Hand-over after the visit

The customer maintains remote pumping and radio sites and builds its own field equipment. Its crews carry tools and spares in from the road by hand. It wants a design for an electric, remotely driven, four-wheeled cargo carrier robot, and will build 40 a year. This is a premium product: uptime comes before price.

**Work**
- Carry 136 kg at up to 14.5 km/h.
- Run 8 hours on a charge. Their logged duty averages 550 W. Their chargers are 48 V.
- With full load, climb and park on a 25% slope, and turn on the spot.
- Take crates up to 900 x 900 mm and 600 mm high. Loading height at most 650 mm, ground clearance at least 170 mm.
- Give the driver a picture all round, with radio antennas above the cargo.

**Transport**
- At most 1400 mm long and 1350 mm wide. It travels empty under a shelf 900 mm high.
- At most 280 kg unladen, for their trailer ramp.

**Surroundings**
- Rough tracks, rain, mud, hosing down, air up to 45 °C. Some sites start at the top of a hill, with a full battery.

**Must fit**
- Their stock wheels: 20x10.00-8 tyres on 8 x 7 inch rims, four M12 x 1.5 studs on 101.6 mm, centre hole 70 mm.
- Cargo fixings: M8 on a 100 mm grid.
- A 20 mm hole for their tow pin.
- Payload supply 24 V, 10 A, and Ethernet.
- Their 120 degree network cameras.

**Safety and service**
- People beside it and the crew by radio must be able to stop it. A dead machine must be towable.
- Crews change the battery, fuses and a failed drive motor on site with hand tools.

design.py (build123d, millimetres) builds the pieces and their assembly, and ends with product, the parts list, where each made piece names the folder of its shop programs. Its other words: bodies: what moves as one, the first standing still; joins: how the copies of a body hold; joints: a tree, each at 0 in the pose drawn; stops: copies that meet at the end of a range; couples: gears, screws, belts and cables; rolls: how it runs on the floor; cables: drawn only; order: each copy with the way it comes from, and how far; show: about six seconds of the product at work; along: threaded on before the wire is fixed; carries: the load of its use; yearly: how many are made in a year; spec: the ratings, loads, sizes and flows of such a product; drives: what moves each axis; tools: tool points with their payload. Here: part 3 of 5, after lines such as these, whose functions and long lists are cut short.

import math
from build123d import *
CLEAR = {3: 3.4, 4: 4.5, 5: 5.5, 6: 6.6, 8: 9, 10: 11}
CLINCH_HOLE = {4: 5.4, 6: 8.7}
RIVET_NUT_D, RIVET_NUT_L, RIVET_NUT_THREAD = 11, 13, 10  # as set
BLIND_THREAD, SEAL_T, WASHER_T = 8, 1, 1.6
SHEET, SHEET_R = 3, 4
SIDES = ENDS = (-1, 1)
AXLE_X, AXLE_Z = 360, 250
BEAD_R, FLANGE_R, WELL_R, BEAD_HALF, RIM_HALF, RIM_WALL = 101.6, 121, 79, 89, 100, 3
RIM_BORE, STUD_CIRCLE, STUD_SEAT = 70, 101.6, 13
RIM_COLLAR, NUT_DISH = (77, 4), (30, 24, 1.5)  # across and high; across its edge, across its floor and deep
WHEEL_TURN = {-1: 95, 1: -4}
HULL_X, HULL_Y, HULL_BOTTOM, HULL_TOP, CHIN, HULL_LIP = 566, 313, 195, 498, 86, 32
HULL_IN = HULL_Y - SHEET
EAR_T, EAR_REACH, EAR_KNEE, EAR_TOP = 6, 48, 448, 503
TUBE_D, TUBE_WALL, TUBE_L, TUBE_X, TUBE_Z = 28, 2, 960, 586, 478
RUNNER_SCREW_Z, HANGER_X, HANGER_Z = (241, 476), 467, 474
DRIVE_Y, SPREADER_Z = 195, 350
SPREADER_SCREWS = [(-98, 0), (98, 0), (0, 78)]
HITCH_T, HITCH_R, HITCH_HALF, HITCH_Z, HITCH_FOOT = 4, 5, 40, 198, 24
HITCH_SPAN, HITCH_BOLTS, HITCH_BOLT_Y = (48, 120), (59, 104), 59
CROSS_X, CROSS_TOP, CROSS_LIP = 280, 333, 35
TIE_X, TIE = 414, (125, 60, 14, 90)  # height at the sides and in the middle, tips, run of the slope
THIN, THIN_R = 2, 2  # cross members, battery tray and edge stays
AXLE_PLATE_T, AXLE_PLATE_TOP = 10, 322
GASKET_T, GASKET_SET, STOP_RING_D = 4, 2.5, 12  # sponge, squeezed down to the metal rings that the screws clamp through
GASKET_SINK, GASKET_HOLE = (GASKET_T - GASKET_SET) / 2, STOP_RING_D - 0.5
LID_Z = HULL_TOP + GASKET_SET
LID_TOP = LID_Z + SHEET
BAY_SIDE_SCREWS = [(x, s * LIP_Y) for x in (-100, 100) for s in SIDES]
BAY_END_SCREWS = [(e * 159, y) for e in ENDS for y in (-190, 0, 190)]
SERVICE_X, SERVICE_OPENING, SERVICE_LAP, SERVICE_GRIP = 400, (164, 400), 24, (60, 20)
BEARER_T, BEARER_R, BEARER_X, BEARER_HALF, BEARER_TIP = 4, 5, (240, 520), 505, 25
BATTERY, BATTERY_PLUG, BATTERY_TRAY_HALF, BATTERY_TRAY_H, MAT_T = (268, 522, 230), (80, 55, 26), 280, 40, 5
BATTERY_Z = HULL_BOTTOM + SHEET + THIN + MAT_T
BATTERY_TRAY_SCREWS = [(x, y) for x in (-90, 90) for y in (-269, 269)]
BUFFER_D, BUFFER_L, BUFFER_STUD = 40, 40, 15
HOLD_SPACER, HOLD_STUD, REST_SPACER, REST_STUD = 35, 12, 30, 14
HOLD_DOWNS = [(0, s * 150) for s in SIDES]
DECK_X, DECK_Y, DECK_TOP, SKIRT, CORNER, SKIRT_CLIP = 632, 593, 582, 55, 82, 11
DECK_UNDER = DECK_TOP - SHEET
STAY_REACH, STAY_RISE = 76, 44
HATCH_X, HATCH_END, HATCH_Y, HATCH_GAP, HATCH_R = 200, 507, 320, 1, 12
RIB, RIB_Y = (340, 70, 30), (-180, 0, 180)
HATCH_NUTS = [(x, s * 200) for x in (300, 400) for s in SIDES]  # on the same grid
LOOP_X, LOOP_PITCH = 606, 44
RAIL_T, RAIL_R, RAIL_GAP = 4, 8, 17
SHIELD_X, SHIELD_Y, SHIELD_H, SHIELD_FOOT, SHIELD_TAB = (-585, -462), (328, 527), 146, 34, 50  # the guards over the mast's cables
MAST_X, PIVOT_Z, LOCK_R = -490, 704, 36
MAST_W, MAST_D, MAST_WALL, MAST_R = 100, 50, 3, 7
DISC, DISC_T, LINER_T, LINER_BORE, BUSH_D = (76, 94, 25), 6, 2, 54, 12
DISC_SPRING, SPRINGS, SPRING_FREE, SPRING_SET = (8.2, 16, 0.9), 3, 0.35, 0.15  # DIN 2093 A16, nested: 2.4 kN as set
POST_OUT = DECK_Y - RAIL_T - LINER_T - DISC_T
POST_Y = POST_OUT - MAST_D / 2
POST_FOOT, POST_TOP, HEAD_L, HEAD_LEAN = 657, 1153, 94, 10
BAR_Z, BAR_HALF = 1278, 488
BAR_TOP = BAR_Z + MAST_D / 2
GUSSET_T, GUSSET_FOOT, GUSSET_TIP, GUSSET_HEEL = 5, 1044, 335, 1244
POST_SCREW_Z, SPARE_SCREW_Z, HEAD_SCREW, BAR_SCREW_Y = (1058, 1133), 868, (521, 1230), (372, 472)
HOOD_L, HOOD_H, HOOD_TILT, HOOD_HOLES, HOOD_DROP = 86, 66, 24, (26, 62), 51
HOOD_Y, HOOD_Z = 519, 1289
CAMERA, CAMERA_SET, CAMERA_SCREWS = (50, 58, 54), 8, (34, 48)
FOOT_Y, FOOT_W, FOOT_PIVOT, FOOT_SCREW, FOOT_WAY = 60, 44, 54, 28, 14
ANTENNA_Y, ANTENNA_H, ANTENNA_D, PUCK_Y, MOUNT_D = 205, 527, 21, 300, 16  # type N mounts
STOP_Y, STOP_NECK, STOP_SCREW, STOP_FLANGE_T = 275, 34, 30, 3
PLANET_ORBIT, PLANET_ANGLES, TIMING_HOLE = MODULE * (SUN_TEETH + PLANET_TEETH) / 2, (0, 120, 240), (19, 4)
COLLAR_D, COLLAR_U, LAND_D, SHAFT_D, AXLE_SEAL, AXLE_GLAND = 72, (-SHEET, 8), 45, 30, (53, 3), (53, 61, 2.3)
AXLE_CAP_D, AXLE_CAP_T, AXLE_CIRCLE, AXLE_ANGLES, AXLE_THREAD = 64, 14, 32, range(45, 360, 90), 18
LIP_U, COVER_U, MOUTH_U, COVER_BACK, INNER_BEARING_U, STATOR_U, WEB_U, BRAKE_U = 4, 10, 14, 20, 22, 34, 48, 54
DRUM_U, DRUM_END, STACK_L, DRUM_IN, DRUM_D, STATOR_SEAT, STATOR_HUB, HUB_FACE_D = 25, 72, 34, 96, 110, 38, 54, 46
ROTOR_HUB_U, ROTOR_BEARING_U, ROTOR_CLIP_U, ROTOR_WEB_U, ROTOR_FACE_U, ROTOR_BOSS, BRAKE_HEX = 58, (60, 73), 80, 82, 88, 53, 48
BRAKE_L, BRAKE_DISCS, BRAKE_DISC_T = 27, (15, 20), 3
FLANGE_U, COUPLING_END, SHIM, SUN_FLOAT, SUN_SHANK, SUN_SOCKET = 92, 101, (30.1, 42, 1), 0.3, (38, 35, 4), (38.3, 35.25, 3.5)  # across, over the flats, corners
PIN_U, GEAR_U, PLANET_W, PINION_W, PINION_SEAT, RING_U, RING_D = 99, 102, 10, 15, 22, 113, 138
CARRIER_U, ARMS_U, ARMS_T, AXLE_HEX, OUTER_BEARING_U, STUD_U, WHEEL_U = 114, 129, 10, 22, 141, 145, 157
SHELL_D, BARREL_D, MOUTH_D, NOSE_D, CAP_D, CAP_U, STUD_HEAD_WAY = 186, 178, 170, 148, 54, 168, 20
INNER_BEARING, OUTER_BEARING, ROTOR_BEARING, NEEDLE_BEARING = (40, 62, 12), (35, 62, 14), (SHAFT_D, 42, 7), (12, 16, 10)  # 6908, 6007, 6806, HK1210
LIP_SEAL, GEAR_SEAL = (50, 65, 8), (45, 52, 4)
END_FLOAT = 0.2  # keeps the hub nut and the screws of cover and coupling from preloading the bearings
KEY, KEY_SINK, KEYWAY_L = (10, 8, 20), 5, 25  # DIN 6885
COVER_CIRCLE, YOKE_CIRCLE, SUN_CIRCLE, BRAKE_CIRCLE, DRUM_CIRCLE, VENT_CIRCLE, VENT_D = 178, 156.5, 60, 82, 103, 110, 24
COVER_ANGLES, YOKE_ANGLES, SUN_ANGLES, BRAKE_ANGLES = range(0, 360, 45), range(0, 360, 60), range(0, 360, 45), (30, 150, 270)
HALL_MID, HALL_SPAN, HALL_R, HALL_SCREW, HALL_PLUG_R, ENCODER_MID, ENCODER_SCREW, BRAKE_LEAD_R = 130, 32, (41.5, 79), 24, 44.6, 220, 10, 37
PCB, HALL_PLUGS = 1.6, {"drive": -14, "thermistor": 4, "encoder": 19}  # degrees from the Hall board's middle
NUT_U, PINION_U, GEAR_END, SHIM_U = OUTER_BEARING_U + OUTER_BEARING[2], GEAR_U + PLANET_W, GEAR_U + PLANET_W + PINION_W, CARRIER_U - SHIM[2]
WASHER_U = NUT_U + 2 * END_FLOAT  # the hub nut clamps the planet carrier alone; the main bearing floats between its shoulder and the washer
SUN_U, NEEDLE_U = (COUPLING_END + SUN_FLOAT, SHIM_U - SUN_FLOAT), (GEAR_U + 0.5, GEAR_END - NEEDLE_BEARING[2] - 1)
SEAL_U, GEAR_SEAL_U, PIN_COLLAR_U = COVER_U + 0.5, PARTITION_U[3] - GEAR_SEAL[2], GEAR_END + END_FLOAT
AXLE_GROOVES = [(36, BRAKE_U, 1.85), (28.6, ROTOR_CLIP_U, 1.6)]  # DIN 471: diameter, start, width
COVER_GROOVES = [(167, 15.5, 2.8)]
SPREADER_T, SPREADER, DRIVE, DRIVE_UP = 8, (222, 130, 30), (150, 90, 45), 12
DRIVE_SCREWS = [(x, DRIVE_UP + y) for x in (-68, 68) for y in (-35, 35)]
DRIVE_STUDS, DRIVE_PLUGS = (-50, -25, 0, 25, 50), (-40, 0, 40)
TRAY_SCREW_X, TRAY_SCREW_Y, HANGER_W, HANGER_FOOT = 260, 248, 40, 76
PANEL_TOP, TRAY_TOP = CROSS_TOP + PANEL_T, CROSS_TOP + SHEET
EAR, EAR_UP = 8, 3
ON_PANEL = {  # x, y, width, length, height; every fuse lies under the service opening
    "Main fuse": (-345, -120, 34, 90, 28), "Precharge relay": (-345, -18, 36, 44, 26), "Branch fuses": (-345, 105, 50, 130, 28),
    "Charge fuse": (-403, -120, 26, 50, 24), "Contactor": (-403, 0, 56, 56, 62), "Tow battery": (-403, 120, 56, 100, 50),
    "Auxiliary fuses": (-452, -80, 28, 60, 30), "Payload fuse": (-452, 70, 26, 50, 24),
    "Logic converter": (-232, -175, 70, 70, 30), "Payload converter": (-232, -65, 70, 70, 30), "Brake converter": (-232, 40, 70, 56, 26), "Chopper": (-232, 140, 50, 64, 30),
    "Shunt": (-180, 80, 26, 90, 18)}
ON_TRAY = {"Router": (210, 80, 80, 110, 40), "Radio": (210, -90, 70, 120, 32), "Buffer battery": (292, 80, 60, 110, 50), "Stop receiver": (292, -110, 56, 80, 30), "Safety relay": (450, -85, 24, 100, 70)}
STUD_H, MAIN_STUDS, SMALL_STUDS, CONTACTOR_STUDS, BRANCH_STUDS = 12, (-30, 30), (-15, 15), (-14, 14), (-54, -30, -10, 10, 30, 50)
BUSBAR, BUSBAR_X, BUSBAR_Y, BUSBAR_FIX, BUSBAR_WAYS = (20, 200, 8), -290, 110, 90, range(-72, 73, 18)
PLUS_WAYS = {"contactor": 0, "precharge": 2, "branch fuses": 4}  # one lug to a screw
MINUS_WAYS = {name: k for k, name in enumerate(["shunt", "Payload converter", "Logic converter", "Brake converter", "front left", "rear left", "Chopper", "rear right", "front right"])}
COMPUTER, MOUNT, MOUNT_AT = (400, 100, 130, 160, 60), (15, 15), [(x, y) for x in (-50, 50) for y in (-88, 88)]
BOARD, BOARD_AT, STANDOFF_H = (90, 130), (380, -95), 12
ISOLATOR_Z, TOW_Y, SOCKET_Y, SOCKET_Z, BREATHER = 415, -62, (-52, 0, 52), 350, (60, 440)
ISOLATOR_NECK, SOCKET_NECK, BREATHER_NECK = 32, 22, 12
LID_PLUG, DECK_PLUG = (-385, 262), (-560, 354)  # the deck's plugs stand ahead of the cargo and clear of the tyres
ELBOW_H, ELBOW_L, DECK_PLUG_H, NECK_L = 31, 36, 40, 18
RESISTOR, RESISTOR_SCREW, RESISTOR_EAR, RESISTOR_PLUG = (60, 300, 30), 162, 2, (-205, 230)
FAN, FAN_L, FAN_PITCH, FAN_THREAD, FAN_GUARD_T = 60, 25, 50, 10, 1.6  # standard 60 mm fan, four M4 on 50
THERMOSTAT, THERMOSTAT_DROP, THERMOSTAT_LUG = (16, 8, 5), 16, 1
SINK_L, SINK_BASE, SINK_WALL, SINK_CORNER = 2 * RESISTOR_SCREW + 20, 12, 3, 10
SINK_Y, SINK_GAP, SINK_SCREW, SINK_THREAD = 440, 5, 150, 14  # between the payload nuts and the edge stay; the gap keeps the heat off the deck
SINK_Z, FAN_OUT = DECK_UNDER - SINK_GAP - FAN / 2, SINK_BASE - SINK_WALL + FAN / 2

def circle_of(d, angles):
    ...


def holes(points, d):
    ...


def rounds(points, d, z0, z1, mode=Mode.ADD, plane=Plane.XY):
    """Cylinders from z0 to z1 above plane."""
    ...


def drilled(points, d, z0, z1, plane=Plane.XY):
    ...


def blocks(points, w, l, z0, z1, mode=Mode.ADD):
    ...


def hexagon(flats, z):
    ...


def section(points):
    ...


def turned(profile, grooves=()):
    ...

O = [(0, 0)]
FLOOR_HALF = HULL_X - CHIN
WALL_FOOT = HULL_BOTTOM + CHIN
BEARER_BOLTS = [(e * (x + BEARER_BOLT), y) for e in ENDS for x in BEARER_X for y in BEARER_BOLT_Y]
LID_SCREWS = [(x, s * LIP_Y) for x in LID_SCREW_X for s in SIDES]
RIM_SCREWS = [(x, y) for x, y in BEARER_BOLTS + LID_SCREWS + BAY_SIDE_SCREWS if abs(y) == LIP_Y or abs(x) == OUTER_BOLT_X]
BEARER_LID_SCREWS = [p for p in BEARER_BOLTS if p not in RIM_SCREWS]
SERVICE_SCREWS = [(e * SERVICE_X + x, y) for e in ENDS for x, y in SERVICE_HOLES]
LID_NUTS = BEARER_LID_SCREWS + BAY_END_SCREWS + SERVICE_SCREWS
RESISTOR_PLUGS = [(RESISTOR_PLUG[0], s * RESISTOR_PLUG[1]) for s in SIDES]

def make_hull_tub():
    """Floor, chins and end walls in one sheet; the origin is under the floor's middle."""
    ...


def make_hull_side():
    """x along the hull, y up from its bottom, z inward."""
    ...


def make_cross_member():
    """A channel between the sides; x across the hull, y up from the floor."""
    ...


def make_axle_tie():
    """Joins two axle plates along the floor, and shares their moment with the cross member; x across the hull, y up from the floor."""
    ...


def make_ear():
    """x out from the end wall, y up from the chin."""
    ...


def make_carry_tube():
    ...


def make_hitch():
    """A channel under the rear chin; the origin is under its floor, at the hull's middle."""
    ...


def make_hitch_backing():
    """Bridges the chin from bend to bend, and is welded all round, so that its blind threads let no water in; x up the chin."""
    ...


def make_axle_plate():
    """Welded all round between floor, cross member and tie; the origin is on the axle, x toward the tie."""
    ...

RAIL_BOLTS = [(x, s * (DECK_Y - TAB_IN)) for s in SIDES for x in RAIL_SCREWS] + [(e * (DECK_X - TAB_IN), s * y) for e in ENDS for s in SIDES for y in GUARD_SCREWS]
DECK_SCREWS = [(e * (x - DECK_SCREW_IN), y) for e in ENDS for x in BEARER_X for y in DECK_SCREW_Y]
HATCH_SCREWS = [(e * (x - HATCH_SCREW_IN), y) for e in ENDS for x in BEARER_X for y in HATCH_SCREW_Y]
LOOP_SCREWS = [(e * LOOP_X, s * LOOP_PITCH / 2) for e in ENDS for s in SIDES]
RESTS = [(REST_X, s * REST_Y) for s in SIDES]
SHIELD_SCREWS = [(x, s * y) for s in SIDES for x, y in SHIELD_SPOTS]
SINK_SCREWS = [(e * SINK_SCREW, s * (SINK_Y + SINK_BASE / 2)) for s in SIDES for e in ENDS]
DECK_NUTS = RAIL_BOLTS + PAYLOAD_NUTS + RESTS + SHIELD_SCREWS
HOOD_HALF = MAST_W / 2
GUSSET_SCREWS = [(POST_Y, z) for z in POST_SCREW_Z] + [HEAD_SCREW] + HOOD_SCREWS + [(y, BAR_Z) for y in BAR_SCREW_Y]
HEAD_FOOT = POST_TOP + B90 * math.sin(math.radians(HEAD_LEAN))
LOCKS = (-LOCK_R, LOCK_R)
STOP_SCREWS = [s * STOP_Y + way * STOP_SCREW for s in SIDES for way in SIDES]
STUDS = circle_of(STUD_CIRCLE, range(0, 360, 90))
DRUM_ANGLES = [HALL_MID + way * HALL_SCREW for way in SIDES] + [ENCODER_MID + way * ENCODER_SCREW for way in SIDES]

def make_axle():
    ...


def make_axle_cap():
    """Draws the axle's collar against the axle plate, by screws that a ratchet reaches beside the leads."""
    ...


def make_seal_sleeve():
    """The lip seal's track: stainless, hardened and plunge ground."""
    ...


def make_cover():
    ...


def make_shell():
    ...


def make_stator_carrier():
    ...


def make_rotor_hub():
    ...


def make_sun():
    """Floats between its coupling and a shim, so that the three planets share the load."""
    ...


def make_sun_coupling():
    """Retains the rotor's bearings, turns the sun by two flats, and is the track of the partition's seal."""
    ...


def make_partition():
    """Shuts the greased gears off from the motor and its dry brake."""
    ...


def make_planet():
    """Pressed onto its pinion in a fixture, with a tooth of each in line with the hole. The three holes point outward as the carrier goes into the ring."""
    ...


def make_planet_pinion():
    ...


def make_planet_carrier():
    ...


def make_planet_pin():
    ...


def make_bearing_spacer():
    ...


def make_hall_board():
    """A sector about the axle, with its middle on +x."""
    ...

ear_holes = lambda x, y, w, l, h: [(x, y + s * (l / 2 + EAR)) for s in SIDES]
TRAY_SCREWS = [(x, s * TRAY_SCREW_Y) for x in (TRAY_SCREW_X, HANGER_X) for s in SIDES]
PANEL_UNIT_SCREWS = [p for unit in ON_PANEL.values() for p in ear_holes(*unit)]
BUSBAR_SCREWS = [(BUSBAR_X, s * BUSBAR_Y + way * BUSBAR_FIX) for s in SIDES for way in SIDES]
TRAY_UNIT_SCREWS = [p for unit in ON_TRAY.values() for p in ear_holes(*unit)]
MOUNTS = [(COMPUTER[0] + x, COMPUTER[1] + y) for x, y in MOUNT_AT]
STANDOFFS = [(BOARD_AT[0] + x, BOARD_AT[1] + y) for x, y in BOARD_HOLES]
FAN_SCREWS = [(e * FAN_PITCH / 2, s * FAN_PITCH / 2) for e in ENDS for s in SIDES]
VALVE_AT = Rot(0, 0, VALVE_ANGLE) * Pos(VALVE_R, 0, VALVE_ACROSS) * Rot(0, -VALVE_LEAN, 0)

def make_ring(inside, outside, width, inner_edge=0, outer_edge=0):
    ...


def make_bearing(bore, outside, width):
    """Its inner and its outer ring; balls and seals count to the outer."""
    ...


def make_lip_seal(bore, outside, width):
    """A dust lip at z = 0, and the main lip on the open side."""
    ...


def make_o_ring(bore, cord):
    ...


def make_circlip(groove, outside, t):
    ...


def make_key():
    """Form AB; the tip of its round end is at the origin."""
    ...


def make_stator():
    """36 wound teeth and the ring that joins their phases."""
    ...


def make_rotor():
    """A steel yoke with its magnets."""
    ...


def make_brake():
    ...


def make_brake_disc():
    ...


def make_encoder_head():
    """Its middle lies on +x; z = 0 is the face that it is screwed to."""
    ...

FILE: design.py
def make_wheel_stud():
    with BuildPart() as stud:
        turned(([(18, -4, 0.8), (18, 0), (STUD_SEAT + 0.04, 0), (STUD_SEAT + 0.04, 11, 0.5), (12, 11), (12, 35, 1)], [(0, -4), (0, 35)]))
    return stud.part


def make_dust_cap():
    r = (CAP_D + 0.2) / 2
    with BuildPart() as cap:
        revolve(section([(r - 1.2, -8), (r, -7), (r, 0), (r + 3, 0), (r + 3, 2.5, 1), (r - 2, 2.5), (r - 3, 16, 4), (r - 8, 16), (r - 9, 17), (0, 17), (0, 15.8), (r - 9.5, 15.8), (r - 8.5, 14.8), (r - 4.2, 14.8, 3), (r - 3.2, 1), (r - 1.2, -1)]), Axis.Z)
    return cap.part


# ---------------------------------------------------------------- bought fasteners

HEADS = {3: (5.5, 5.7, 2.5), 4: (7, 7.6, 3), 5: (8.5, 9.5, 4), 6: (10, 10.5, 5), 8: (13, 14, 6)}  # cap head, button head, key


def shank(d, length):
    tip = min(0.12 * d, 0.6)
    return [(0, -length), (d / 2 - tip, -length), (d / 2, tip - length), (d / 2, 0)]


def make_cap_screw(d, length):
    head, _, key = HEADS[d]
    with BuildPart() as screw:
        revolve(section(shank(d, length) + [(head / 2, 0), (head / 2, 0.9 * d), (0.45 * head, d), (0, d)]), Axis.Z)
        extrude(hexagon(key, d), amount=-0.55 * d, mode=Mode.SUBTRACT)
    return screw.part


def make_button_screw(d, length, flange=0):
    """ISO 7380-1, or with a flange of that diameter ISO 7380-2."""
    r, high, rim = HEADS[d][1] / 2, 0.55 * d, 0.18 * d if flange else 0.08 * d
    edge = [(flange / 2, 0), (flange / 2, rim), (r, rim)] if flange else [(r, 0), (r, rim)]
    with BuildPart() as screw:
        revolve(section(shank(d, length) + edge + [(0.8 * r, 0.68 * high), (0.46 * r, high), (0, high)]), Axis.Z)
        extrude(hexagon(0.62 * d, high), amount=-0.3 * d, mode=Mode.SUBTRACT)
    return screw.part


def make_hex_screw(d, length, flats, high):
    with BuildPart() as screw:
        revolve(section(shank(d, length) + [(0, 0)]), Axis.Z)
        extrude(hexagon(flats, 0), amount=high)
    return screw.part


def make_disc_springs():
    """The nested stack, as it is pressed."""
    inside, outside, t = DISC_SPRING
    with BuildPart() as stack:
        revolve(section([(inside / 2, SPRING_SET), (outside / 2, 0), (outside / 2, SPRINGS * t), (inside / 2, SPRINGS * t + SPRING_SET)]), Axis.Z)
    return stack.part


def make_nut(d, flats, high, collar=0):
    with BuildPart() as nut:
        extrude(hexagon(flats, 0), amount=high)
        if collar:
            rounds(O, 0.92 * flats, high, collar)
        drilled(O, d, 0, max(high, collar))
    return nut.part


def make_dome_nut():
    with BuildPart() as nut:
        extrude(hexagon(13, 0), amount=6.4)
        revolve(section([(0, 6.4), (6.15, 6.4), (6.15, 16, 6), (0, 16)]), Axis.Z)
        drilled(O, 8, 0, 9.6)
    return nut.part

def make_lug_nut():
    with BuildPart() as nut:
        rounds(O, 23, 0, 6)
        extrude(hexagon(19, 6), amount=20)
        revolve(section([(0, 26), (9, 26), (9, 35, 8), (0, 35)]), Axis.Z)
        drilled(O, 12, 0, 24)
    return nut.part


def make_clinch_nut(d, body, high):
    with BuildPart() as nut:
        turned(([(CLINCH_HOLE[d], -0.9), (CLINCH_HOLE[d], 0), (body, 0), (body, high)], [(d, -0.9), (d, high)]))
    return nut.part


def make_blind_nut():
    """An M6 clinch nut with a closed end, so that no water follows its screw into the hull."""
    with BuildPart() as nut:
        turned(([(CLINCH_HOLE[6], -0.9), (CLINCH_HOLE[6], 0), (11, 0), (11, 2.4), (7.8, 2.4), (7.8, 11.8, 0.5)], [(6, -0.9), (6, BLIND_THREAD + 1.5), (0, BLIND_THREAD + 1.5), (0, 11.8)]))
    return nut.part


def make_rivet_nut(length=RIVET_NUT_L):  # its thin head and the bulge behind the sheet are left off
    thread = RIVET_NUT_THREAD - length
    with BuildPart() as nut:
        turned(([(RIVET_NUT_D, -length, 0.6), (RIVET_NUT_D, 0)], [(8, -length), (8, thread), (9, thread), (9, 0)]))
    return nut.part


def make_bonded_seal(bore, ring, outside):
    """A steel ring with a thicker rubber lip inside it."""
    lip = 0.15
    with BuildPart() as seal:
        turned(([(ring - 0.1, -lip), (ring, 0), (outside, 0), (outside, SEAL_T), (ring, SEAL_T), (ring - 0.1, SEAL_T + lip)], [(bore, -lip), (bore, SEAL_T + lip)]))
    return seal.part


def make_hex_spacer(length, stud):
    """On z = 0, with an M8 stud below and an M8 thread above."""
    with BuildPart() as spacer:
        revolve(section(shank(8, stud) + [(0, 0)]), Axis.Z)
        extrude(hexagon(13, 0), amount=length)
        drilled(O, 8, length - BUFFER_STUD - 2, length)
    return spacer.part


def make_buffer():
    """A rubber cylinder on z = 0 with an M8 stud below."""
    with BuildPart() as buffer:
        revolve(section(shank(8, BUFFER_STUD) + [(BUFFER_D / 2, 0), (BUFFER_D / 2, BUFFER_L, 4), (0, BUFFER_L)]), Axis.Z)
    return buffer.part


def make_rubber_mount():
    with BuildPart() as mount:
        revolve(section(shank(4, 7) + [(MOUNT[0] / 2, 0), (MOUNT[0] / 2, MOUNT[1]), (2, MOUNT[1]), (2, MOUNT[1] - 7), (0, MOUNT[1] - 7)]), Axis.Z)
    return mount.part


def make_grommet(hole, wall):
    r, lip, bore = hole / 2, hole / 2 + 1.2, hole / 2 - 3
    with BuildPart() as grommet:
        revolve(section([(bore, 1.5), (lip, 1.5), (lip, 0), (r, 0), (r, -wall), (lip, -wall), (lip, -wall - 1.5), (bore, -wall - 1.5)]), Axis.Z)
    return grommet.part


def make_strap_loop():
    with BuildPart() as loop:
        with BuildSketch():
            SlotOverall(LOOP_PITCH + 14, 16, rotation=90)
            holes([(0, s * LOOP_PITCH / 2) for s in SIDES], CLEAR[4])
        extrude(amount=3)
        blocks(O, 16, LOOP_PITCH - 12, 3, 9)
        blocks(O, 16, LOOP_PITCH - 18, 0, 5, Mode.SUBTRACT)
    return loop.part


# ---------------------------------------------------------------- bought electrics


CAMERA_FACE = Plane((CAMERA_SET - HOOD_HOLES[1], 0, HOOD_DROP - SHEET - CAMERA[2] / 2), x_dir=(0, -1, 0), z_dir=(-1, 0, 0))


def make_camera():
    """A sealed cube with a lens and a ring of infrared lamps, in the hood's coordinates."""
    deep, wide, high = CAMERA
    with BuildPart() as camera:
        with BuildSketch(CAMERA_FACE):
            RectangleRounded(wide, high, 7)
        extrude(amount=-deep)
        rounds(O, 30, 0, 3, plane=CAMERA_FACE)
        drilled(O, 22, 1, 3, CAMERA_FACE)
        rounds(O, 12, 1, 2.5, plane=CAMERA_FACE)
        rounds(circle_of(38, range(15, 360, 30)), 5, 0, 2, plane=CAMERA_FACE)
        drilled([(a - HOOD_HOLES[1], 0) for a in CAMERA_SCREWS], 4, HOOD_DROP - SHEET - 7, HOOD_DROP - SHEET)
    return camera.part


def make_camera_bezel():
    _, wide, high = CAMERA
    with BuildPart() as bezel:
        with BuildSketch(CAMERA_FACE):
            RectangleRounded(wide - 1, high - 1, 7)
            for way in SIDES:
                with Locations(*[at for s in SIDES for at in ((s * (wide / 2 - 1), way * 6), (way * 6, s * (high / 2 - 2.5)))]):
                    Circle(2.4)
                with Locations((way * 6, 0.5 - high / 2)):
                    Rectangle(5, 5)
            RectangleRounded(wide - 9, high - 9, 4, mode=Mode.SUBTRACT)
        extrude(amount=4)
    return bezel.part


def neck(d, length):
    """The threaded neck of a panel part, below z = 0."""
    return [(0, -length), (d / 2 - 1, -length), (d / 2, 1 - length), (d / 2, 0)]


def make_antenna():
    """A glass-fibre whip on a barrel spring."""
    r = ANTENNA_D / 2
    coils = [p for k in range(14) for bulge in [14 + 5 * math.sin(math.pi * (k + 0.5) / 14)] for p in ((bulge - 1.5, 20 + 5.5 * k), (bulge, 21.5 + 5.5 * k), (bulge, 24 + 5.5 * k))]
    with BuildPart() as antenna:
        revolve(section(neck(MOUNT_D, 13) + [(14, 0), (14, 19)] + coils + [(13, 97), (13, 120), (r, 126), (r, ANTENNA_H - 11), (r + 1, ANTENNA_H - 11), (r + 1, ANTENNA_H, 2), (0, ANTENNA_H)]), Axis.Z)
    return antenna.part


def make_puck():
    with BuildPart() as puck:
        revolve(section(neck(MOUNT_D, 13) + [(21, 0), (21, 12), (24, 14), (24, 30, 12), (0, 32)]), Axis.Z)
    return puck.part


def make_stop_button():
    """Its flange is screwed on from outside."""
    with BuildPart() as button:
        with BuildSketch():
            SlotOverall(2 * STOP_SCREW + 30, 34)
            holes([(s * STOP_SCREW, 0) for s in SIDES], CLEAR[8])
        extrude(amount=STOP_FLANGE_T)
        revolve(section(neck(SOCKET_NECK, STOP_NECK) + [(15, 0), (15, 8), (10, 10), (10, 15), (20, 16), (20, 26, 6), (0, 28)]), Axis.Z)
    return button.part


def make_tow_switch():
    with BuildPart() as switch:
        revolve(section(neck(SOCKET_NECK, NECK_L) + [(17, 0), (17, 4), (13, 4), (13, 14, 2), (0, 14)]), Axis.Z)
        blocks(O, 2.5, 9, 6, 14, Mode.SUBTRACT)
    return switch.part


def make_isolator():
    with BuildPart() as switch:
        revolve(section(neck(ISOLATOR_NECK, 40) + [(28, 0), (28, 10, 3), (20, 10), (20, 16), (0, 16)]), Axis.Z)
        blocks(O, 12, 44, 16, 32)
        rounds([(s * 9, 0) for s in SIDES], 8, -40 - STUD_H, -40)
    return switch.part


def make_socket():
    with BuildPart() as socket:
        revolve(section(neck(SOCKET_NECK, NECK_L) + [(17, 0), (17, 4), (13, 4), (13, 8), (15, 8), (15, 22, 2), (0, 22)]), Axis.Z)
    return socket.part


def make_breather():
    with BuildPart() as vent:
        revolve(section(neck(BREATHER_NECK, 11) + [(9, 0), (9, 8, 2), (0, 8)]), Axis.Z)
        drilled(O, 6, -11, 4)
    return vent.part


def make_deck_plug():
    with BuildPart() as plug:
        revolve(section(neck(SOCKET_NECK, NECK_L) + [(17, 0), (17, 4), (13, 4), (13, 9), (17, 9), (17, 26), (14, 28), (14, DECK_PLUG_H, 2), (0, DECK_PLUG_H)]), Axis.Z)
    return plug.part


def make_lid_plug():
    with BuildPart() as plug:
        revolve(section(neck(SOCKET_NECK, NECK_L) + [(17, 0), (17, 4), (14, 4), (14, ELBOW_H + 13, 6), (0, ELBOW_H + 13)]), Axis.Z)
        rounds([(0, ELBOW_H)], 18, 0, ELBOW_L, plane=Plane.XZ)
    return plug.part


def make_battery():
    """Its plug lies on a short lead in the middle of its top, so it goes in either way round."""
    wide, long, high = BATTERY
    with BuildPart() as battery:
        with BuildSketch():
            RectangleRounded(wide, long, 12)
        extrude(amount=high)
        blocks([(0, s * (long / 2 - 40)) for s in SIDES], 130, 56, high - 30, high, Mode.SUBTRACT)
        blocks([(0, s * (long / 2 - 40)) for s in SIDES], 130, 18, high - 12, high - 2)
        blocks(O, *BATTERY_PLUG[:2], high, high + BATTERY_PLUG[2])
    return battery.part


def make_brake_resistor():
    wide, long, high = RESISTOR
    with BuildPart() as resistor:
        with BuildSketch():
            RectangleRounded(wide - 10, SINK_L, 5)
            holes([(0, s * RESISTOR_SCREW) for s in SIDES], CLEAR[6])
        extrude(amount=RESISTOR_EAR)
        blocks(O, wide, long, 0, high)
        blocks([(8 * k, 0) for k in range(-3, 4)], 3, long, high - 2, high, Mode.SUBTRACT)
    return resistor.part


def make_sink_fan():
    """It blows toward -z, past the struts that carry its motor."""
    bore, hub = FAN - 3, 30
    with BuildPart() as fan:
        with BuildSketch():
            RectangleRounded(FAN, FAN, 4)
            holes(O, bore)
            holes(FAN_SCREWS, CLEAR[4])
        extrude(amount=FAN_L)
        rounds(O, hub, 0, FAN_L - 3)
        blocks(O, FAN, 3, 0, 3)
        blocks(O, 3, FAN, 0, 3)
        with Locations((0, 0, FAN_L / 2)), PolarLocations(20, 5):  # the impeller is one with the frame
            Box(13, 18, 1, rotation=(45, 0, 0))
    return fan.part


def make_fan_guard():
    with BuildPart() as guard:
        with BuildSketch():
            for d in (56, 42, 28, 14):
                Circle(d / 2)
                Circle(d / 2 - FAN_GUARD_T, mode=Mode.SUBTRACT)
            for s in SIDES:
                Rectangle(FAN_PITCH * math.sqrt(2), FAN_GUARD_T, rotation=45 * s)
            with Locations(*FAN_SCREWS):
                Circle(4)
            holes(FAN_SCREWS, CLEAR[4])
        extrude(amount=FAN_GUARD_T)
    return guard.part


def make_fan_thermostat():
    """Its lug lies under the resistor's front screw."""
    long, wide, high = THERMOSTAT
    with BuildPart() as thermostat:
        rounds(O, 14, 0, THERMOSTAT_LUG)
        blocks([(THERMOSTAT_DROP / 2, 0)], THERMOSTAT_DROP, wide, 0, THERMOSTAT_LUG)
        blocks([(THERMOSTAT_DROP, 0)], long, wide, 0, high)
        drilled(O, CLEAR[6], 0, THERMOSTAT_LUG)
    return thermostat.part


def make_drive():
    wide, high, deep = DRIVE
    with BuildPart() as drive:
        with BuildSketch():
            with Locations((0, DRIVE_UP)):
                RectangleRounded(wide, high, 6)
            holes(DRIVE_SCREWS, CLEAR[5])
        extrude(amount=5)
        with BuildSketch(Plane.XY.offset(5)):
            with Locations((0, DRIVE_UP)):
                RectangleRounded(wide - 28, high, 6)
        extrude(amount=deep - 13)
        rounds([(x, DRIVE_UP + 30) for x in DRIVE_STUDS], 12, deep - 8, deep)
        blocks([(x, DRIVE_UP) for x in DRIVE_PLUGS], 22, 12, deep - 8, deep)
    return drive.part


def cased(w, l, h, r=4):
    """A unit's case, with two ears to screw it down."""
    with BuildSketch() as ears:
        SlotOverall(l + 4 * EAR, 2 * EAR, rotation=90)
        holes(ear_holes(0, 0, w, l, h), CLEAR[4])
    extrude(ears.sketch, amount=EAR_UP)
    with BuildSketch() as case:
        RectangleRounded(w, l, r)
    extrude(case.sketch, amount=h)


def make_studded(w, l, h, studs, r=4):
    """Fuse holders, the shunt and the contactor."""
    with BuildPart() as unit:
        cased(w, l, h, r)
        rounds(studs, 8, h, h + STUD_H)
    return unit.part


def make_finned(w, l, h):
    """Converters, the chopper and the radio."""
    with BuildPart() as unit:
        cased(w, l, h)
        blocks([(0, 8 * k) for k in range(-int(l / 16) + 1, int(l / 16))], w - 30, 4, h - 8, h, Mode.SUBTRACT)
    return unit.part


def make_boxed(w, l, h):
    """The relays, the small fuses' box, the router, the receiver and the small batteries."""
    with BuildPart() as unit:
        cased(w, l, h)
        chamfer(unit.edges().group_by(Axis.Z)[-1], 2)
    return unit.part


def make_computer():
    _, _, w, l, h = COMPUTER
    with BuildPart() as computer:
        with BuildSketch():
            RectangleRounded(w, l + 32, 6)
            holes(MOUNT_AT, CLEAR[4])
        extrude(amount=EAR_UP)
        blocks(O, w, l, EAR_UP, h)
        blocks([(0, 10 * k) for k in range(-7, 8)], w, 5, h - 12, h, Mode.SUBTRACT)
    return computer.part


# ---------------------------------------------------------------- where the copies stand

X, Y, Z = Vector(1, 0, 0), Vector(0, 1, 0), Vector(0, 0, 1)
HUB_NAMES = ["front left", "front right", "rear left", "rear right"]
CORNERS = [(e, s) for e in ENDS for s in SIDES]


def spot(at, z, x=None):
    return Plane(at, x_dir=x, z_dir=z).location


def upright(points, z):
    return [Pos(*p, z) for p in points]


def hanging(points, z):
    return [Pos(*p, z) * Rot(180, 0, 0) for p in points]


def within(frames, *places):
    return [frame * place for frame in frames for place in places]


HUBS = [spot((e * AXLE_X, s * HULL_Y, AXLE_Z), s * Y, -s * X) for e, s in CORNERS]
WHEELS = [hub * Rot(0, 0, WHEEL_TURN[e]) for hub, (e, s) in zip(HUBS, CORNERS)]
RIMS = within(WHEELS, Pos(0, 0, WHEEL_U + RIM_WALL))
TRACK_HALF = HULL_Y + WHEEL_U + RIM_WALL
PLANETS = within(HUBS, *[Rot(0, 0, a) * Pos(PLANET_ORBIT, 0) for a in PLANET_ANGLES])
SIDE_WALLS = [spot((0, s * HULL_Y, HULL_BOTTOM), -s * Y, s * X) for s in SIDES]
SPREADERS = [spot((e * (HULL_X - SHEET), s * DRIVE_Y, SPREADER_Z), -e * X, -e * Y) for e, s in CORNERS]
SINKS = [spot((0, s * SINK_Y, SINK_Z), -s * Y, Z) for s in SIDES]
FANS = [spot((-SINK_L / 2, s * (SINK_Y + FAN_OUT), SINK_Z), -X, Y) for s in SIDES]
FRONT_WALL = spot((-HULL_X, 0, 0), -X, -Y)
CHIN_FACE = spot((FLOOR_HALF, 0, HULL_BOTTOM), X - Z, X + Z)
HITCH_SPOTS = [(along, s * HITCH_BOLT_Y) for s in SIDES for along in HITCH_BOLTS]
COVER_Z = LID_TOP + GASKET_SET
SERVICE_HATCHES = [spot((0, 0, DECK_UNDER), Z, e * X) for e in ENDS]
LOOKOUTS = [spot((MAST_X, s * HOOD_Y, HOOD_Z), Z, -s * Y) * Rot(0, -HOOD_TILT, 0) for s in SIDES]
LOOKOUTS += [Pos(MAST_X, -FOOT_Y, BAR_TOP + FOOT_PIVOT) * Rot(0, -HOOD_TILT, 0), Pos(MAST_X, FOOT_Y, BAR_TOP + FOOT_PIVOT) * Rot(0, 0, 180)]
FEET = [spot((MAST_X, s * FOOT_Y, BAR_TOP), Z, s * X) for s in SIDES]
MAST_FACES = [(s, e) for s in SIDES for e in ENDS]
on_mast = lambda points, out: [spot((MAST_X + e * out, s * y, z), e * X) for s, e in MAST_FACES for y, z in points]
on_pivot = lambda heights, y: [spot((MAST_X, s * y, PIVOT_Z + z), s * Y) for s in SIDES for z in heights]
in_post = lambda deep: behind(on_pivot((0,), POST_OUT), MAST_WALL + deep)
on_feet = lambda out, sides=SIDES: within(LOOKOUTS[2:], *[spot((0, s * out, 0), s * Y) for s in sides])
on_resistor_ear = lambda e, s, up=0: spot((e * RESISTOR_SCREW, s * (SINK_Y - RESISTOR_EAR - up), SINK_Z), -s * Y, -Z)
on_bar = lambda y: [(MAST_X, s * y) for s in SIDES]
through_wall = lambda points: within([FRONT_WALL], *upright([(y, z) for y, z in points], 0))
behind = lambda places, t: within(places, Pos(0, 0, -t) * Rot(180, 0, 0))
panel_place = lambda name: upright([ON_PANEL[name][:2]], PANEL_TOP)
tray_place = lambda name: upright([ON_TRAY[name][:2]], TRAY_TOP)
TERMINALS = [(BUSBAR_X, s * (BUSBAR_Y + BUSBAR_WAYS[k])) for s, ways in zip(SIDES, (PLUS_WAYS, MINUS_WAYS)) for k in ways.values()]

AT = {
    "Hull tub": [Pos(0, 0, HULL_BOTTOM)],
    "Hull side": SIDE_WALLS,
    "Cross member": [spot((e * CROSS_X, 0, HULL_BOTTOM + SHEET), -e * X, -e * Y) for e in ENDS],
    "Axle tie": [spot((e * TIE_X, 0, HULL_BOTTOM + SHEET), X, Y) for e in ENDS],
    "Ear": [spot((e * HULL_X, s * (HULL_Y - EAR_T / 2), WALL_FOOT), -e * Y, e * X) for e, s in CORNERS],
    "Carry tube": [spot((e * TUBE_X, 0, TUBE_Z), Y) for e in ENDS],
    "Rim nut": hanging(RIM_SCREWS, HULL_TOP - SHEET),
    "Cross nut": hanging([(e * TRAY_SCREW_X, s * TRAY_SCREW_Y) for e, s in CORNERS], CROSS_TOP - THIN),
    "Hitch": [Pos(0, 0, HITCH_Z)],
    "Hitch screw": within([CHIN_FACE], *upright(HITCH_SPOTS, HITCH_T)),
    "Hitch backing": within([CHIN_FACE], *hanging([(0, s * HITCH_BOLT_Y) for s in SIDES], -SHEET)),
    "Axle plate": [spot((e * AXLE_X, s * (HULL_IN - AXLE_PLATE_T / 2), AXLE_Z), -e * Y, e * X) for e, s in CORNERS],
    "Axle seal": within(HUBS, Pos(0, 0, COLLAR_U[0] + AXLE_GLAND[2] / 2)),
    "Axle cap": behind(HUBS, SHEET + AXLE_PLATE_T),
    "Axle screw": within(HUBS, *hanging(circle_of(AXLE_CIRCLE, AXLE_ANGLES), -SHEET - AXLE_PLATE_T - AXLE_CAP_T)),
    # hub motors
    **{name: HUBS for name in ("Axle", "Seal sleeve", "Stator carrier", "Stator", "Rotor hub", "Rotor", "Sun coupling", "Sun", "Partition", "Planet carrier", "Ring gear")},
    "Cover": WHEELS, "Shell": WHEELS, "Planet pin": PLANETS, "Planet": PLANETS, "Planet pinion": PLANETS,
    "Lip seal": within(HUBS, Pos(0, 0, SEAL_U)),
    "Gear seal": within(HUBS, Pos(0, 0, GEAR_SEAL_U)),
    "Cover seal": within(HUBS, Pos(0, 0, COVER_GROOVES[0][1] + COVER_GROOVES[0][2] / 2)),
    "Cover bearing": within(HUBS, Pos(0, 0, INNER_BEARING_U)),
    "Main bearing": within(HUBS, Pos(0, 0, OUTER_BEARING_U + END_FLOAT)),
    "Encoder ring": within(HUBS, Pos(0, 0, COVER_BACK)),
    "Encoder head": within(HUBS, Rot(0, 0, ENCODER_MID) * Pos(0, 0, DRUM_U)),
    "Encoder screw": within(HUBS, *hanging(circle_of(DRUM_CIRCLE, DRUM_ANGLES[2:]), DRUM_U - 2)),
    "Hall board": within(HUBS, Rot(0, 0, HALL_MID) * Pos(0, 0, DRUM_U - PCB)),
    "Hall screw": within(HUBS, *hanging(circle_of(DRUM_CIRCLE, DRUM_ANGLES[:2]), DRUM_U - PCB)),
    "Key": within(HUBS, spot((0, STATOR_SEAT / 2 - KEY_SINK, STATOR_U), Y, Z)),
    "Stator clip": within(HUBS, Pos(0, 0, BRAKE_U)),
    "Brake": within(HUBS, Pos(0, 0, BRAKE_U)),
    "Brake screw": within(HUBS, *hanging(circle_of(BRAKE_CIRCLE, BRAKE_ANGLES), WEB_U)),
    "Rotor screw": within(HUBS, *upright(circle_of(YOKE_CIRCLE, YOKE_ANGLES), ROTOR_FACE_U)),
    "Rotor bearing": within(HUBS, *[Pos(0, 0, u) for u in ROTOR_BEARING_U]),
    "Bearing spacer": within(HUBS, Pos(0, 0, ROTOR_BEARING_U[0] + ROTOR_BEARING[2])),
    "Rotor clip": within(HUBS, Pos(0, 0, ROTOR_CLIP_U)),
    "Coupling screw": within(HUBS, *upright(circle_of(SUN_CIRCLE, SUN_ANGLES), FLANGE_U)),
    "Sun shim": within(HUBS, Pos(0, 0, SHIM_U)),
    "Planet bearing": within(PLANETS, *[Pos(0, 0, u) for u in NEEDLE_U]),
    "Planet shim": within(PLANETS, Pos(0, 0, GEAR_U - 1)),
    "Planet clip": within(PLANETS, Pos(0, 0, GEAR_U - 2)),
    "Cover screw": within(WHEELS, *hanging(circle_of(COVER_CIRCLE, COVER_ANGLES), COVER_U)),
    "Wheel stud": within(WHEELS, *upright(STUDS, STUD_U)),
    "Hub washer": within(HUBS, Pos(0, 0, WASHER_U)),
    "Hub nut": within(HUBS, Pos(0, 0, WASHER_U + 4)),
    "Dust cap": within(HUBS, Pos(0, 0, CAP_U)),
    "Rim": RIMS,
    "Tyre": [spot((e * AXLE_X, s * TRACK_HALF, AXLE_Z), -Y, X) for e, s in CORNERS],
    "Valve": within(RIMS, VALVE_AT),
    "Lug nut": within(RIMS, *upright(STUDS, RIM_WALL - NUT_DISH[2])),
    # inside the hull
    "Spreader": SPREADERS,
    "Spreader seal": within(SPREADERS, *hanging(SPREADER_SCREWS, -SHEET)),
    "Spreader nut": within(SPREADERS, *upright(SPREADER_SCREWS, SPREADER_T)),
    "Drive": within(SPREADERS, Pos(0, 0, SPREADER_T)),
    "Drive screw": within(SPREADERS, *upright(DRIVE_SCREWS, SPREADER_T + 5)),
    "Isolator": through_wall([(0, ISOLATOR_Z)]),
    "Charge socket": through_wall([(SOCKET_Y[0], SOCKET_Z)]),
    "Payload power socket": through_wall([(SOCKET_Y[1], SOCKET_Z)]),
    "Payload data socket": through_wall([(SOCKET_Y[2], SOCKET_Z)]),
    "Tow switch": through_wall([(TOW_Y, ISOLATOR_Z)]),
    "Breather": through_wall([BREATHER]),
    "Battery tray": [Pos(0, 0, HULL_BOTTOM + SHEET)],
    "Battery tray nut": upright(BATTERY_TRAY_SCREWS, BATTERY_Z - MAT_T),
    "Battery tray seal": hanging(BATTERY_TRAY_SCREWS, HULL_BOTTOM),
    "Battery mat": [Pos(0, 0, BATTERY_Z - MAT_T)],
    "Battery": [Pos(0, 0, BATTERY_Z)],
    "Runner": [spot((0, s * HULL_IN, 0), -s * X, -s * Y) for s in SIDES],
    "Runner seal": [spot((0, s * HULL_Y, z), s * Y) for s in SIDES for z in RUNNER_SCREW_Z],
    "Hanger": [spot((e * HANGER_X, s * HULL_IN, CROSS_TOP), -s * Y, s * X) for e, s in CORNERS],
    "Hanger wall nut": [spot((e * HANGER_X, s * (HULL_IN - SHEET), HANGER_Z), -s * Y) for e, s in CORNERS],
    "Hanger foot nut": hanging([(e * HANGER_X, s * TRAY_SCREW_Y) for e, s in CORNERS], CROSS_TOP - SHEET),
    "Hanger seal": [spot((e * HANGER_X, s * HULL_Y, HANGER_Z), s * Y) for e, s in CORNERS],
    "Power panel": [Pos(0, 0, CROSS_TOP)],
    "Panel screw": upright([(-x, y) for x, y in TRAY_SCREWS], PANEL_TOP),
    **{name: panel_place(name) for name in ON_PANEL},
    "Panel unit screw": upright(PANEL_UNIT_SCREWS, PANEL_TOP + EAR_UP),
    "Busbar": upright([(BUSBAR_X, s * BUSBAR_Y) for s in SIDES], PANEL_TOP),
    "Busbar screw": upright(BUSBAR_SCREWS, PANEL_TOP + BUSBAR[2]),
    "Terminal screw": upright(TERMINALS, PANEL_TOP + BUSBAR[2] + 3),
    "Cable lug": upright(TERMINALS, PANEL_TOP + BUSBAR[2]),
    "Electronics tray": [Pos(0, 0, CROSS_TOP)],
    "Tray screw": upright(TRAY_SCREWS, TRAY_TOP),
    "Tray nut": hanging(TRAY_UNIT_SCREWS + MOUNTS, CROSS_TOP),
    **{name: tray_place(name) for name in ON_TRAY},
    "Tray unit screw": upright(TRAY_UNIT_SCREWS, TRAY_TOP + EAR_UP),
    "Rubber mount": upright(MOUNTS, TRAY_TOP),
    "Computer": [Pos(*COMPUTER[:2], TRAY_TOP + MOUNT[1])],
    "Computer screw": upright(MOUNTS, TRAY_TOP + MOUNT[1] + EAR_UP),
    "Standoff": upright(STANDOFFS, CROSS_TOP),
    "Safety board": [Pos(*BOARD_AT, CROSS_TOP + STANDOFF_H)],
    "Board screw": upright(STANDOFFS, CROSS_TOP + STANDOFF_H + PCB),
    # lid, deck and rails
    "Hull gasket": [Pos(0, 0, HULL_TOP - GASKET_SINK)],
    "Lid stop ring": upright(RIM_SCREWS, HULL_TOP),
    "Lid": [Pos(0, 0, LID_Z)],
    "Lid nut": hanging(LID_NUTS, LID_Z),
    "Lid screw": upright(LID_SCREWS, LID_TOP),
    "Lid plug": [spot((LID_PLUG[0], s * LID_PLUG[1], LID_TOP), Z, -Y) for s in SIDES],
    "Bay gasket": [Pos(0, 0, LID_TOP - GASKET_SINK)],
    "Bay cover": [Pos(0, 0, COVER_Z)],
    "Bay stop ring": upright(BAY_SIDE_SCREWS + BAY_END_SCREWS, LID_TOP),
    "Bay side screw": upright(BAY_SIDE_SCREWS, COVER_Z + SHEET),
    "Bay end screw": upright(BAY_END_SCREWS, COVER_Z + SHEET),
    "Hold down spacer": hanging(HOLD_DOWNS, COVER_Z),
    "Hold down": hanging(HOLD_DOWNS, COVER_Z - HOLD_SPACER),
    "Hold down seal": upright(HOLD_DOWNS, COVER_Z + SHEET),
    "Hold down nut": upright(HOLD_DOWNS, COVER_Z + SHEET + SEAL_T),
    "Service gasket": [Pos(e * SERVICE_X, 0, LID_TOP - GASKET_SINK) for e in ENDS],
    "Service stop ring": upright(SERVICE_SCREWS, LID_TOP),
    "Service cover": [Pos(e * SERVICE_X, 0, COVER_Z) for e in ENDS],
    "Service screw": upright(SERVICE_SCREWS, COVER_Z + SHEET),
    "Bearer": [spot((e * x, 0, LID_TOP), -e * X, -e * Y) for e in ENDS for x in BEARER_X],
    "Bearer screw": upright([p for p in BEARER_BOLTS if p in RIM_SCREWS], LID_TOP + BEARER_T),
    "Bearer lid screw": upright(BEARER_LID_SCREWS, LID_TOP + BEARER_T),
    "Bearer nut": hanging(DECK_SCREWS + HATCH_SCREWS, DECK_UNDER - BEARER_T),

    "Bearer grommet": [spot((-BEARER_X[1], s * LID_PLUG[1], LID_TOP + ELBOW_H), -X) for s in SIDES],
    "Deck": [Pos(0, 0, DECK_UNDER)],
    "Edge stay": [spot((0, s * (DECK_Y - SHEET), DECK_UNDER - STAY_RISE), (0, -s * STAY_RISE, -STAY_REACH), s * X) for s in SIDES],
    "Deck nut": upright(DECK_NUTS, DECK_TOP),
    "Deck screw": upright([(x, y) for x, y in DECK_SCREWS if abs(y) > HATCH_Y], DECK_TOP),
    "Hatch screw": upright([(x, y) for x, y in DECK_SCREWS + HATCH_SCREWS if abs(y) < HATCH_Y], DECK_TOP),
    "Hatch": [Pos(0, 0, DECK_UNDER)],
    "Hatch rib": upright([(0, y) for y in RIB_Y], DECK_UNDER - RIB[2]),
    "Service hatch": SERVICE_HATCHES,
    "Hatch nut": within(SERVICE_HATCHES, *upright(HATCH_NUTS, SHEET)),
    "Strap loop": upright([(e * LOOP_X, 0) for e in ENDS], DECK_TOP),
    "Loop nut": hanging(LOOP_SCREWS, DECK_UNDER),
    "Loop screw": upright(LOOP_SCREWS, DECK_TOP + 3),
    "Deck plug": upright([(DECK_PLUG[0], s * DECK_PLUG[1]) for s in SIDES], DECK_TOP),
    **{f"{side} cable guard": [Pos(0, 0, DECK_TOP + SHIELD_H - SHEET)] for side in ("Left", "Right")},
    "Cable guard screw": upright(SHIELD_SCREWS, DECK_TOP + SHEET),
    "Rest washer": upright(RESTS, DECK_TOP),
    "Rest spacer": upright(RESTS, DECK_TOP + WASHER_T),
    "Mast rest": upright(RESTS, DECK_TOP + WASHER_T + REST_SPACER),
    "Left rail": [spot((0, -DECK_Y, DECK_TOP), Y, -X)],
    "Right rail": [spot((0, DECK_Y, DECK_TOP), -Y, X)],
    "Rail screw": upright(RAIL_BOLTS, DECK_TOP + RAIL_T),
    # brake resistors
    "Resistor sink": SINKS, "Brake resistor": SINKS, "Sink fan": FANS,
    "Fan thermostat": [on_resistor_ear(-1, s) for s in SIDES],
    "Resistor screw": [on_resistor_ear(e, s, THERMOSTAT_LUG * (e < 0)) for s in SIDES for e in ENDS],
    "Fan guard": within(FANS, Pos(0, 0, FAN_L)),
    "Fan screw": within(FANS, *upright(FAN_SCREWS, FAN_L + FAN_GUARD_T)),
    "Sink spacer": upright(SINK_SCREWS, DECK_UNDER - SINK_GAP),
    "Sink screw": upright(SINK_SCREWS, DECK_TOP),
    "Resistor plug": [spot((*p, LID_TOP), Z, -s * X) for p, s in zip(RESISTOR_PLUGS, SIDES)],
    # mast
    "Post": [spot((MAST_X, s * POST_Y, PIVOT_Z), Z, -s * X) for s in SIDES],
    "Pivot disc": [spot((MAST_X, s * POST_OUT, PIVOT_Z), s * Y, X) for s in SIDES],
    "Pivot liner": [spot((MAST_X, s * (POST_OUT + DISC_T), PIVOT_Z), s * Y, X) for s in SIDES],
    "Pivot nut": on_pivot(LOCKS, POST_OUT + DISC_T),
    "Pivot bush": on_pivot((0,), POST_OUT),
    "Pivot washer": on_pivot((0,), DECK_Y),
    "Pivot screw": on_pivot((0,), DECK_Y + WASHER_T),
    "Spring seat": in_post(0),
    "Pivot spring": in_post(WASHER_T),
    "Pivot lock nut": in_post(WASHER_T + SPRINGS * DISC_SPRING[2] + SPRING_SET),
    "Post nut": on_mast([(POST_Y, SPARE_SCREW_Z)], HOOD_HALF),
    "Post screw": on_mast([(POST_Y, SPARE_SCREW_Z)], HOOD_HALF),
    "Lock washer": on_pivot(LOCKS, DECK_Y),
    "Lock screw": on_pivot(LOCKS, DECK_Y + WASHER_T),
    "Grommet": [spot((MAST_X, s * (POST_OUT - MAST_D), PIVOT_Z), -s * Y) for s in SIDES],
    "Post head": [spot((MAST_X, s * POST_OUT, HEAD_FOOT), -s * Y, s * X) * Rot(HEAD_LEAN, 0, 0) for s in SIDES],
    "Crossbar": [Pos(MAST_X, 0, BAR_Z)],
    "Gusset": [spot((MAST_X + e * (HOOD_HALF + GUSSET_T / 2), 0, 0), s * X, s * Y) for s, e in MAST_FACES],
    "Gusset nut": on_mast(GUSSET_SCREWS, HOOD_HALF),
    "Gusset screw": on_mast(GUSSET_SCREWS, HOOD_HALF + GUSSET_T),
    "Hood": LOOKOUTS, "Camera": LOOKOUTS, "Camera bezel": LOOKOUTS,
    "Camera screw": within(LOOKOUTS, *upright([(a - HOOD_HOLES[1], 0) for a in CAMERA_SCREWS], HOOD_DROP)),
    "Camera foot": FEET,
    "Tilt nut": on_feet(HOOD_HALF),
    "Tilt screw": on_feet(HOOD_HALF + SHEET, [-1]),
    "Inner tilt screw": on_feet(HOOD_HALF + SHEET, [1]),  # hexagon heads, for a spanner between the two feet
    "Foot nut": within(FEET, *upright([(0, s * FOOT_SCREW) for s in SIDES], SHEET)),
    "Foot screw": within(FEET, *hanging([(0, s * FOOT_SCREW) for s in SIDES], -MAST_WALL)),
    "Foot grommet": within(FEET, Pos(0, 0, SHEET)),
    "Antenna": upright(on_bar(ANTENNA_Y), BAR_TOP),
    "Satellite antenna": upright(on_bar(PUCK_Y), BAR_TOP),
    "Stop button": [spot((MAST_X - MAST_W / 2, s * STOP_Y, BAR_Z), -X, Y) for s in SIDES],
    "Button nut": [spot((MAST_X - MAST_W / 2, y, BAR_Z), -X) for y in STOP_SCREWS],
    "Button screw": [spot((MAST_X - MAST_W / 2 - STOP_FLANGE_T, y, BAR_Z), -X) for y in STOP_SCREWS],
}
SOCKETS = ["Charge socket", "Payload power socket", "Payload data socket", "Tow switch"]
AT["Isolator nut"], AT["Breather nut"] = behind(AT["Isolator"], SHEET), behind(AT["Breather"], SHEET)
AT["Socket nut"] = behind([place for name in SOCKETS + ["Lid plug", "Deck plug", "Resistor plug"] for place in AT[name]], SHEET)
AT["Antenna nut"] = behind(AT["Antenna"] + AT["Satellite antenna"], MAST_WALL)
AT["Brake disc"], AT["Valve cap"] = within(AT["Brake"], *[Pos(0, 0, z) for z in BRAKE_DISCS]), AT["Valve"]
for sealed in ("Spreader", "Battery tray", "Runner", "Hanger"):
    AT[sealed + " screw"] = within(AT[sealed + " seal"], Pos(0, 0, SEAL_T))
for bearing in ("Cover bearing", "Main bearing", "Rotor bearing"):
    AT[bearing + " inner"] = AT[bearing + " outer"] = AT.pop(bearing)


def placed(name, piece):
    return [place * piece for place in AT[name]]


if __name__ == "__main__":
    clinch_m4, clinch_m6, rivet_nut, lock_nut = make_clinch_nut(4, 7.9, 2), make_clinch_nut(6, 11, 4), make_rivet_nut(), make_nut(8, 13, 6.8, 9.2)
    washer, socket, buffer = make_ring(8.4, 16, WASHER_T), make_socket(), make_buffer()
    blind_nut, stop_ring, seal_m6, seal_m8 = make_blind_nut(), make_ring(6.4, STOP_RING_D, GASKET_SET), make_bonded_seal(6.7, 8, 10), make_bonded_seal(8.7, 10, 14)
    cover_inner, cover_outer = make_bearing(*INNER_BEARING)
    main_inner, main_outer = make_bearing(*OUTER_BEARING)
    rotor_inner, rotor_outer = make_bearing(*ROTOR_BEARING)
    assembly = Compound(children=[
        *placed("Hull tub", make_hull_tub()),  # Hull tub
        *placed("Hull side", make_hull_side()),  # Hull side
        *placed("Cross member", make_cross_member()),  # Cross member
        *placed("Axle tie", make_axle_tie()),  # Axle tie
        *placed("Ear", make_ear()),  # Ear
        *placed("Carry tube", make_carry_tube()),  # Carry tube
        *placed("Rim nut", blind_nut),  # Rim nut
        *placed("Cross nut", clinch_m6),  # Cross nut
        *placed("Hitch", make_hitch()),  # Hitch
        *placed("Hitch backing", make_hitch_backing()),  # Hitch backing
        *placed("Hitch screw", make_cap_screw(8, 16)),  # Hitch screw
        *placed("Axle plate", make_axle_plate()),  # Axle plate
        *placed("Axle seal", make_o_ring(*AXLE_SEAL)),  # Axle seal
        *placed("Axle cap", make_axle_cap()),  # Axle cap
        *placed("Axle screw", make_cap_screw(8, 30)),  # Axle screw
        *placed("Axle", make_axle()),  # Axle
        *placed("Seal sleeve", make_seal_sleeve()),  # Seal sleeve
        *placed("Cover", make_cover()),  # Cover
        *placed("Lip seal", make_lip_seal(*LIP_SEAL)),  # Lip seal
        *placed("Cover seal", make_o_ring(167, 2)),  # Cover seal
        *placed("Cover bearing inner", cover_inner),  # Cover bearing inner
        *placed("Cover bearing outer", cover_outer),  # Cover bearing outer
        *placed("Main bearing inner", main_inner),  # Main bearing inner
        *placed("Main bearing outer", main_outer),  # Main bearing outer
        *placed("Encoder ring", make_ring(74.08, 80, 10)),  # Encoder ring
        *placed("Encoder head", make_encoder_head()),  # Encoder head
        *placed("Encoder screw", make_button_screw(3, 8)),  # Encoder screw
        *placed("Key", make_key()),  # Key
        *placed("Stator carrier", make_stator_carrier()),  # Stator carrier
        *placed("Stator", make_stator()),  # Stator
        *placed("Hall board", make_hall_board()),  # Hall board
        *placed("Hall screw", make_button_screw(3, 6)),  # Hall screw
        *placed("Brake", make_brake()),  # Brake
        *placed("Brake disc", make_brake_disc()),  # Brake disc
        *placed("Brake screw", make_cap_screw(4, 12)),  # Brake screw
        *placed("Stator clip", make_circlip(AXLE_GROOVES[0][0], 44.4, 1.75)),  # Stator clip
        *placed("Rotor hub", make_rotor_hub()),  # Rotor hub
        *placed("Rotor", make_rotor()),  # Rotor
        *placed("Rotor screw", make_button_screw(3, 10)),  # Rotor screw
        *placed("Rotor bearing inner", rotor_inner),  # Rotor bearing inner
        *placed("Rotor bearing outer", rotor_outer),  # Rotor bearing outer
        *placed("Bearing spacer", make_bearing_spacer()),  # Bearing spacer
        *placed("Rotor clip", make_circlip(AXLE_GROOVES[1][0], 33.8, 1.5)),  # Rotor clip
        *placed("Sun", make_sun()),  # Sun
        *placed("Sun coupling", make_sun_coupling()),  # Sun coupling
        *placed("Coupling screw", make_button_screw(4, 10)),  # Coupling screw
        *placed("Sun shim", make_ring(*SHIM)),  # Sun shim
        *placed("Partition", make_partition()),  # Partition
        *placed("Gear seal", make_lip_seal(*GEAR_SEAL)),  # Gear seal
        *placed("Planet carrier", make_planet_carrier()),  # Planet carrier
        *placed("Planet pin", make_planet_pin()),  # Planet pin
        *placed("Planet", make_planet()),  # Planet
        *placed("Planet pinion", make_planet_pinion()),  # Planet pinion
        *placed("Planet bearing", make_ring(*NEEDLE_BEARING, outer_edge=0.4)),  # Planet bearing
        *placed("Planet shim", make_ring(12.1, 18, 1)),  # Planet shim
        *placed("Planet clip", make_circlip(11.5, 16, 1)),  # Planet clip
        *placed("Shell", make_shell()),  # Shell
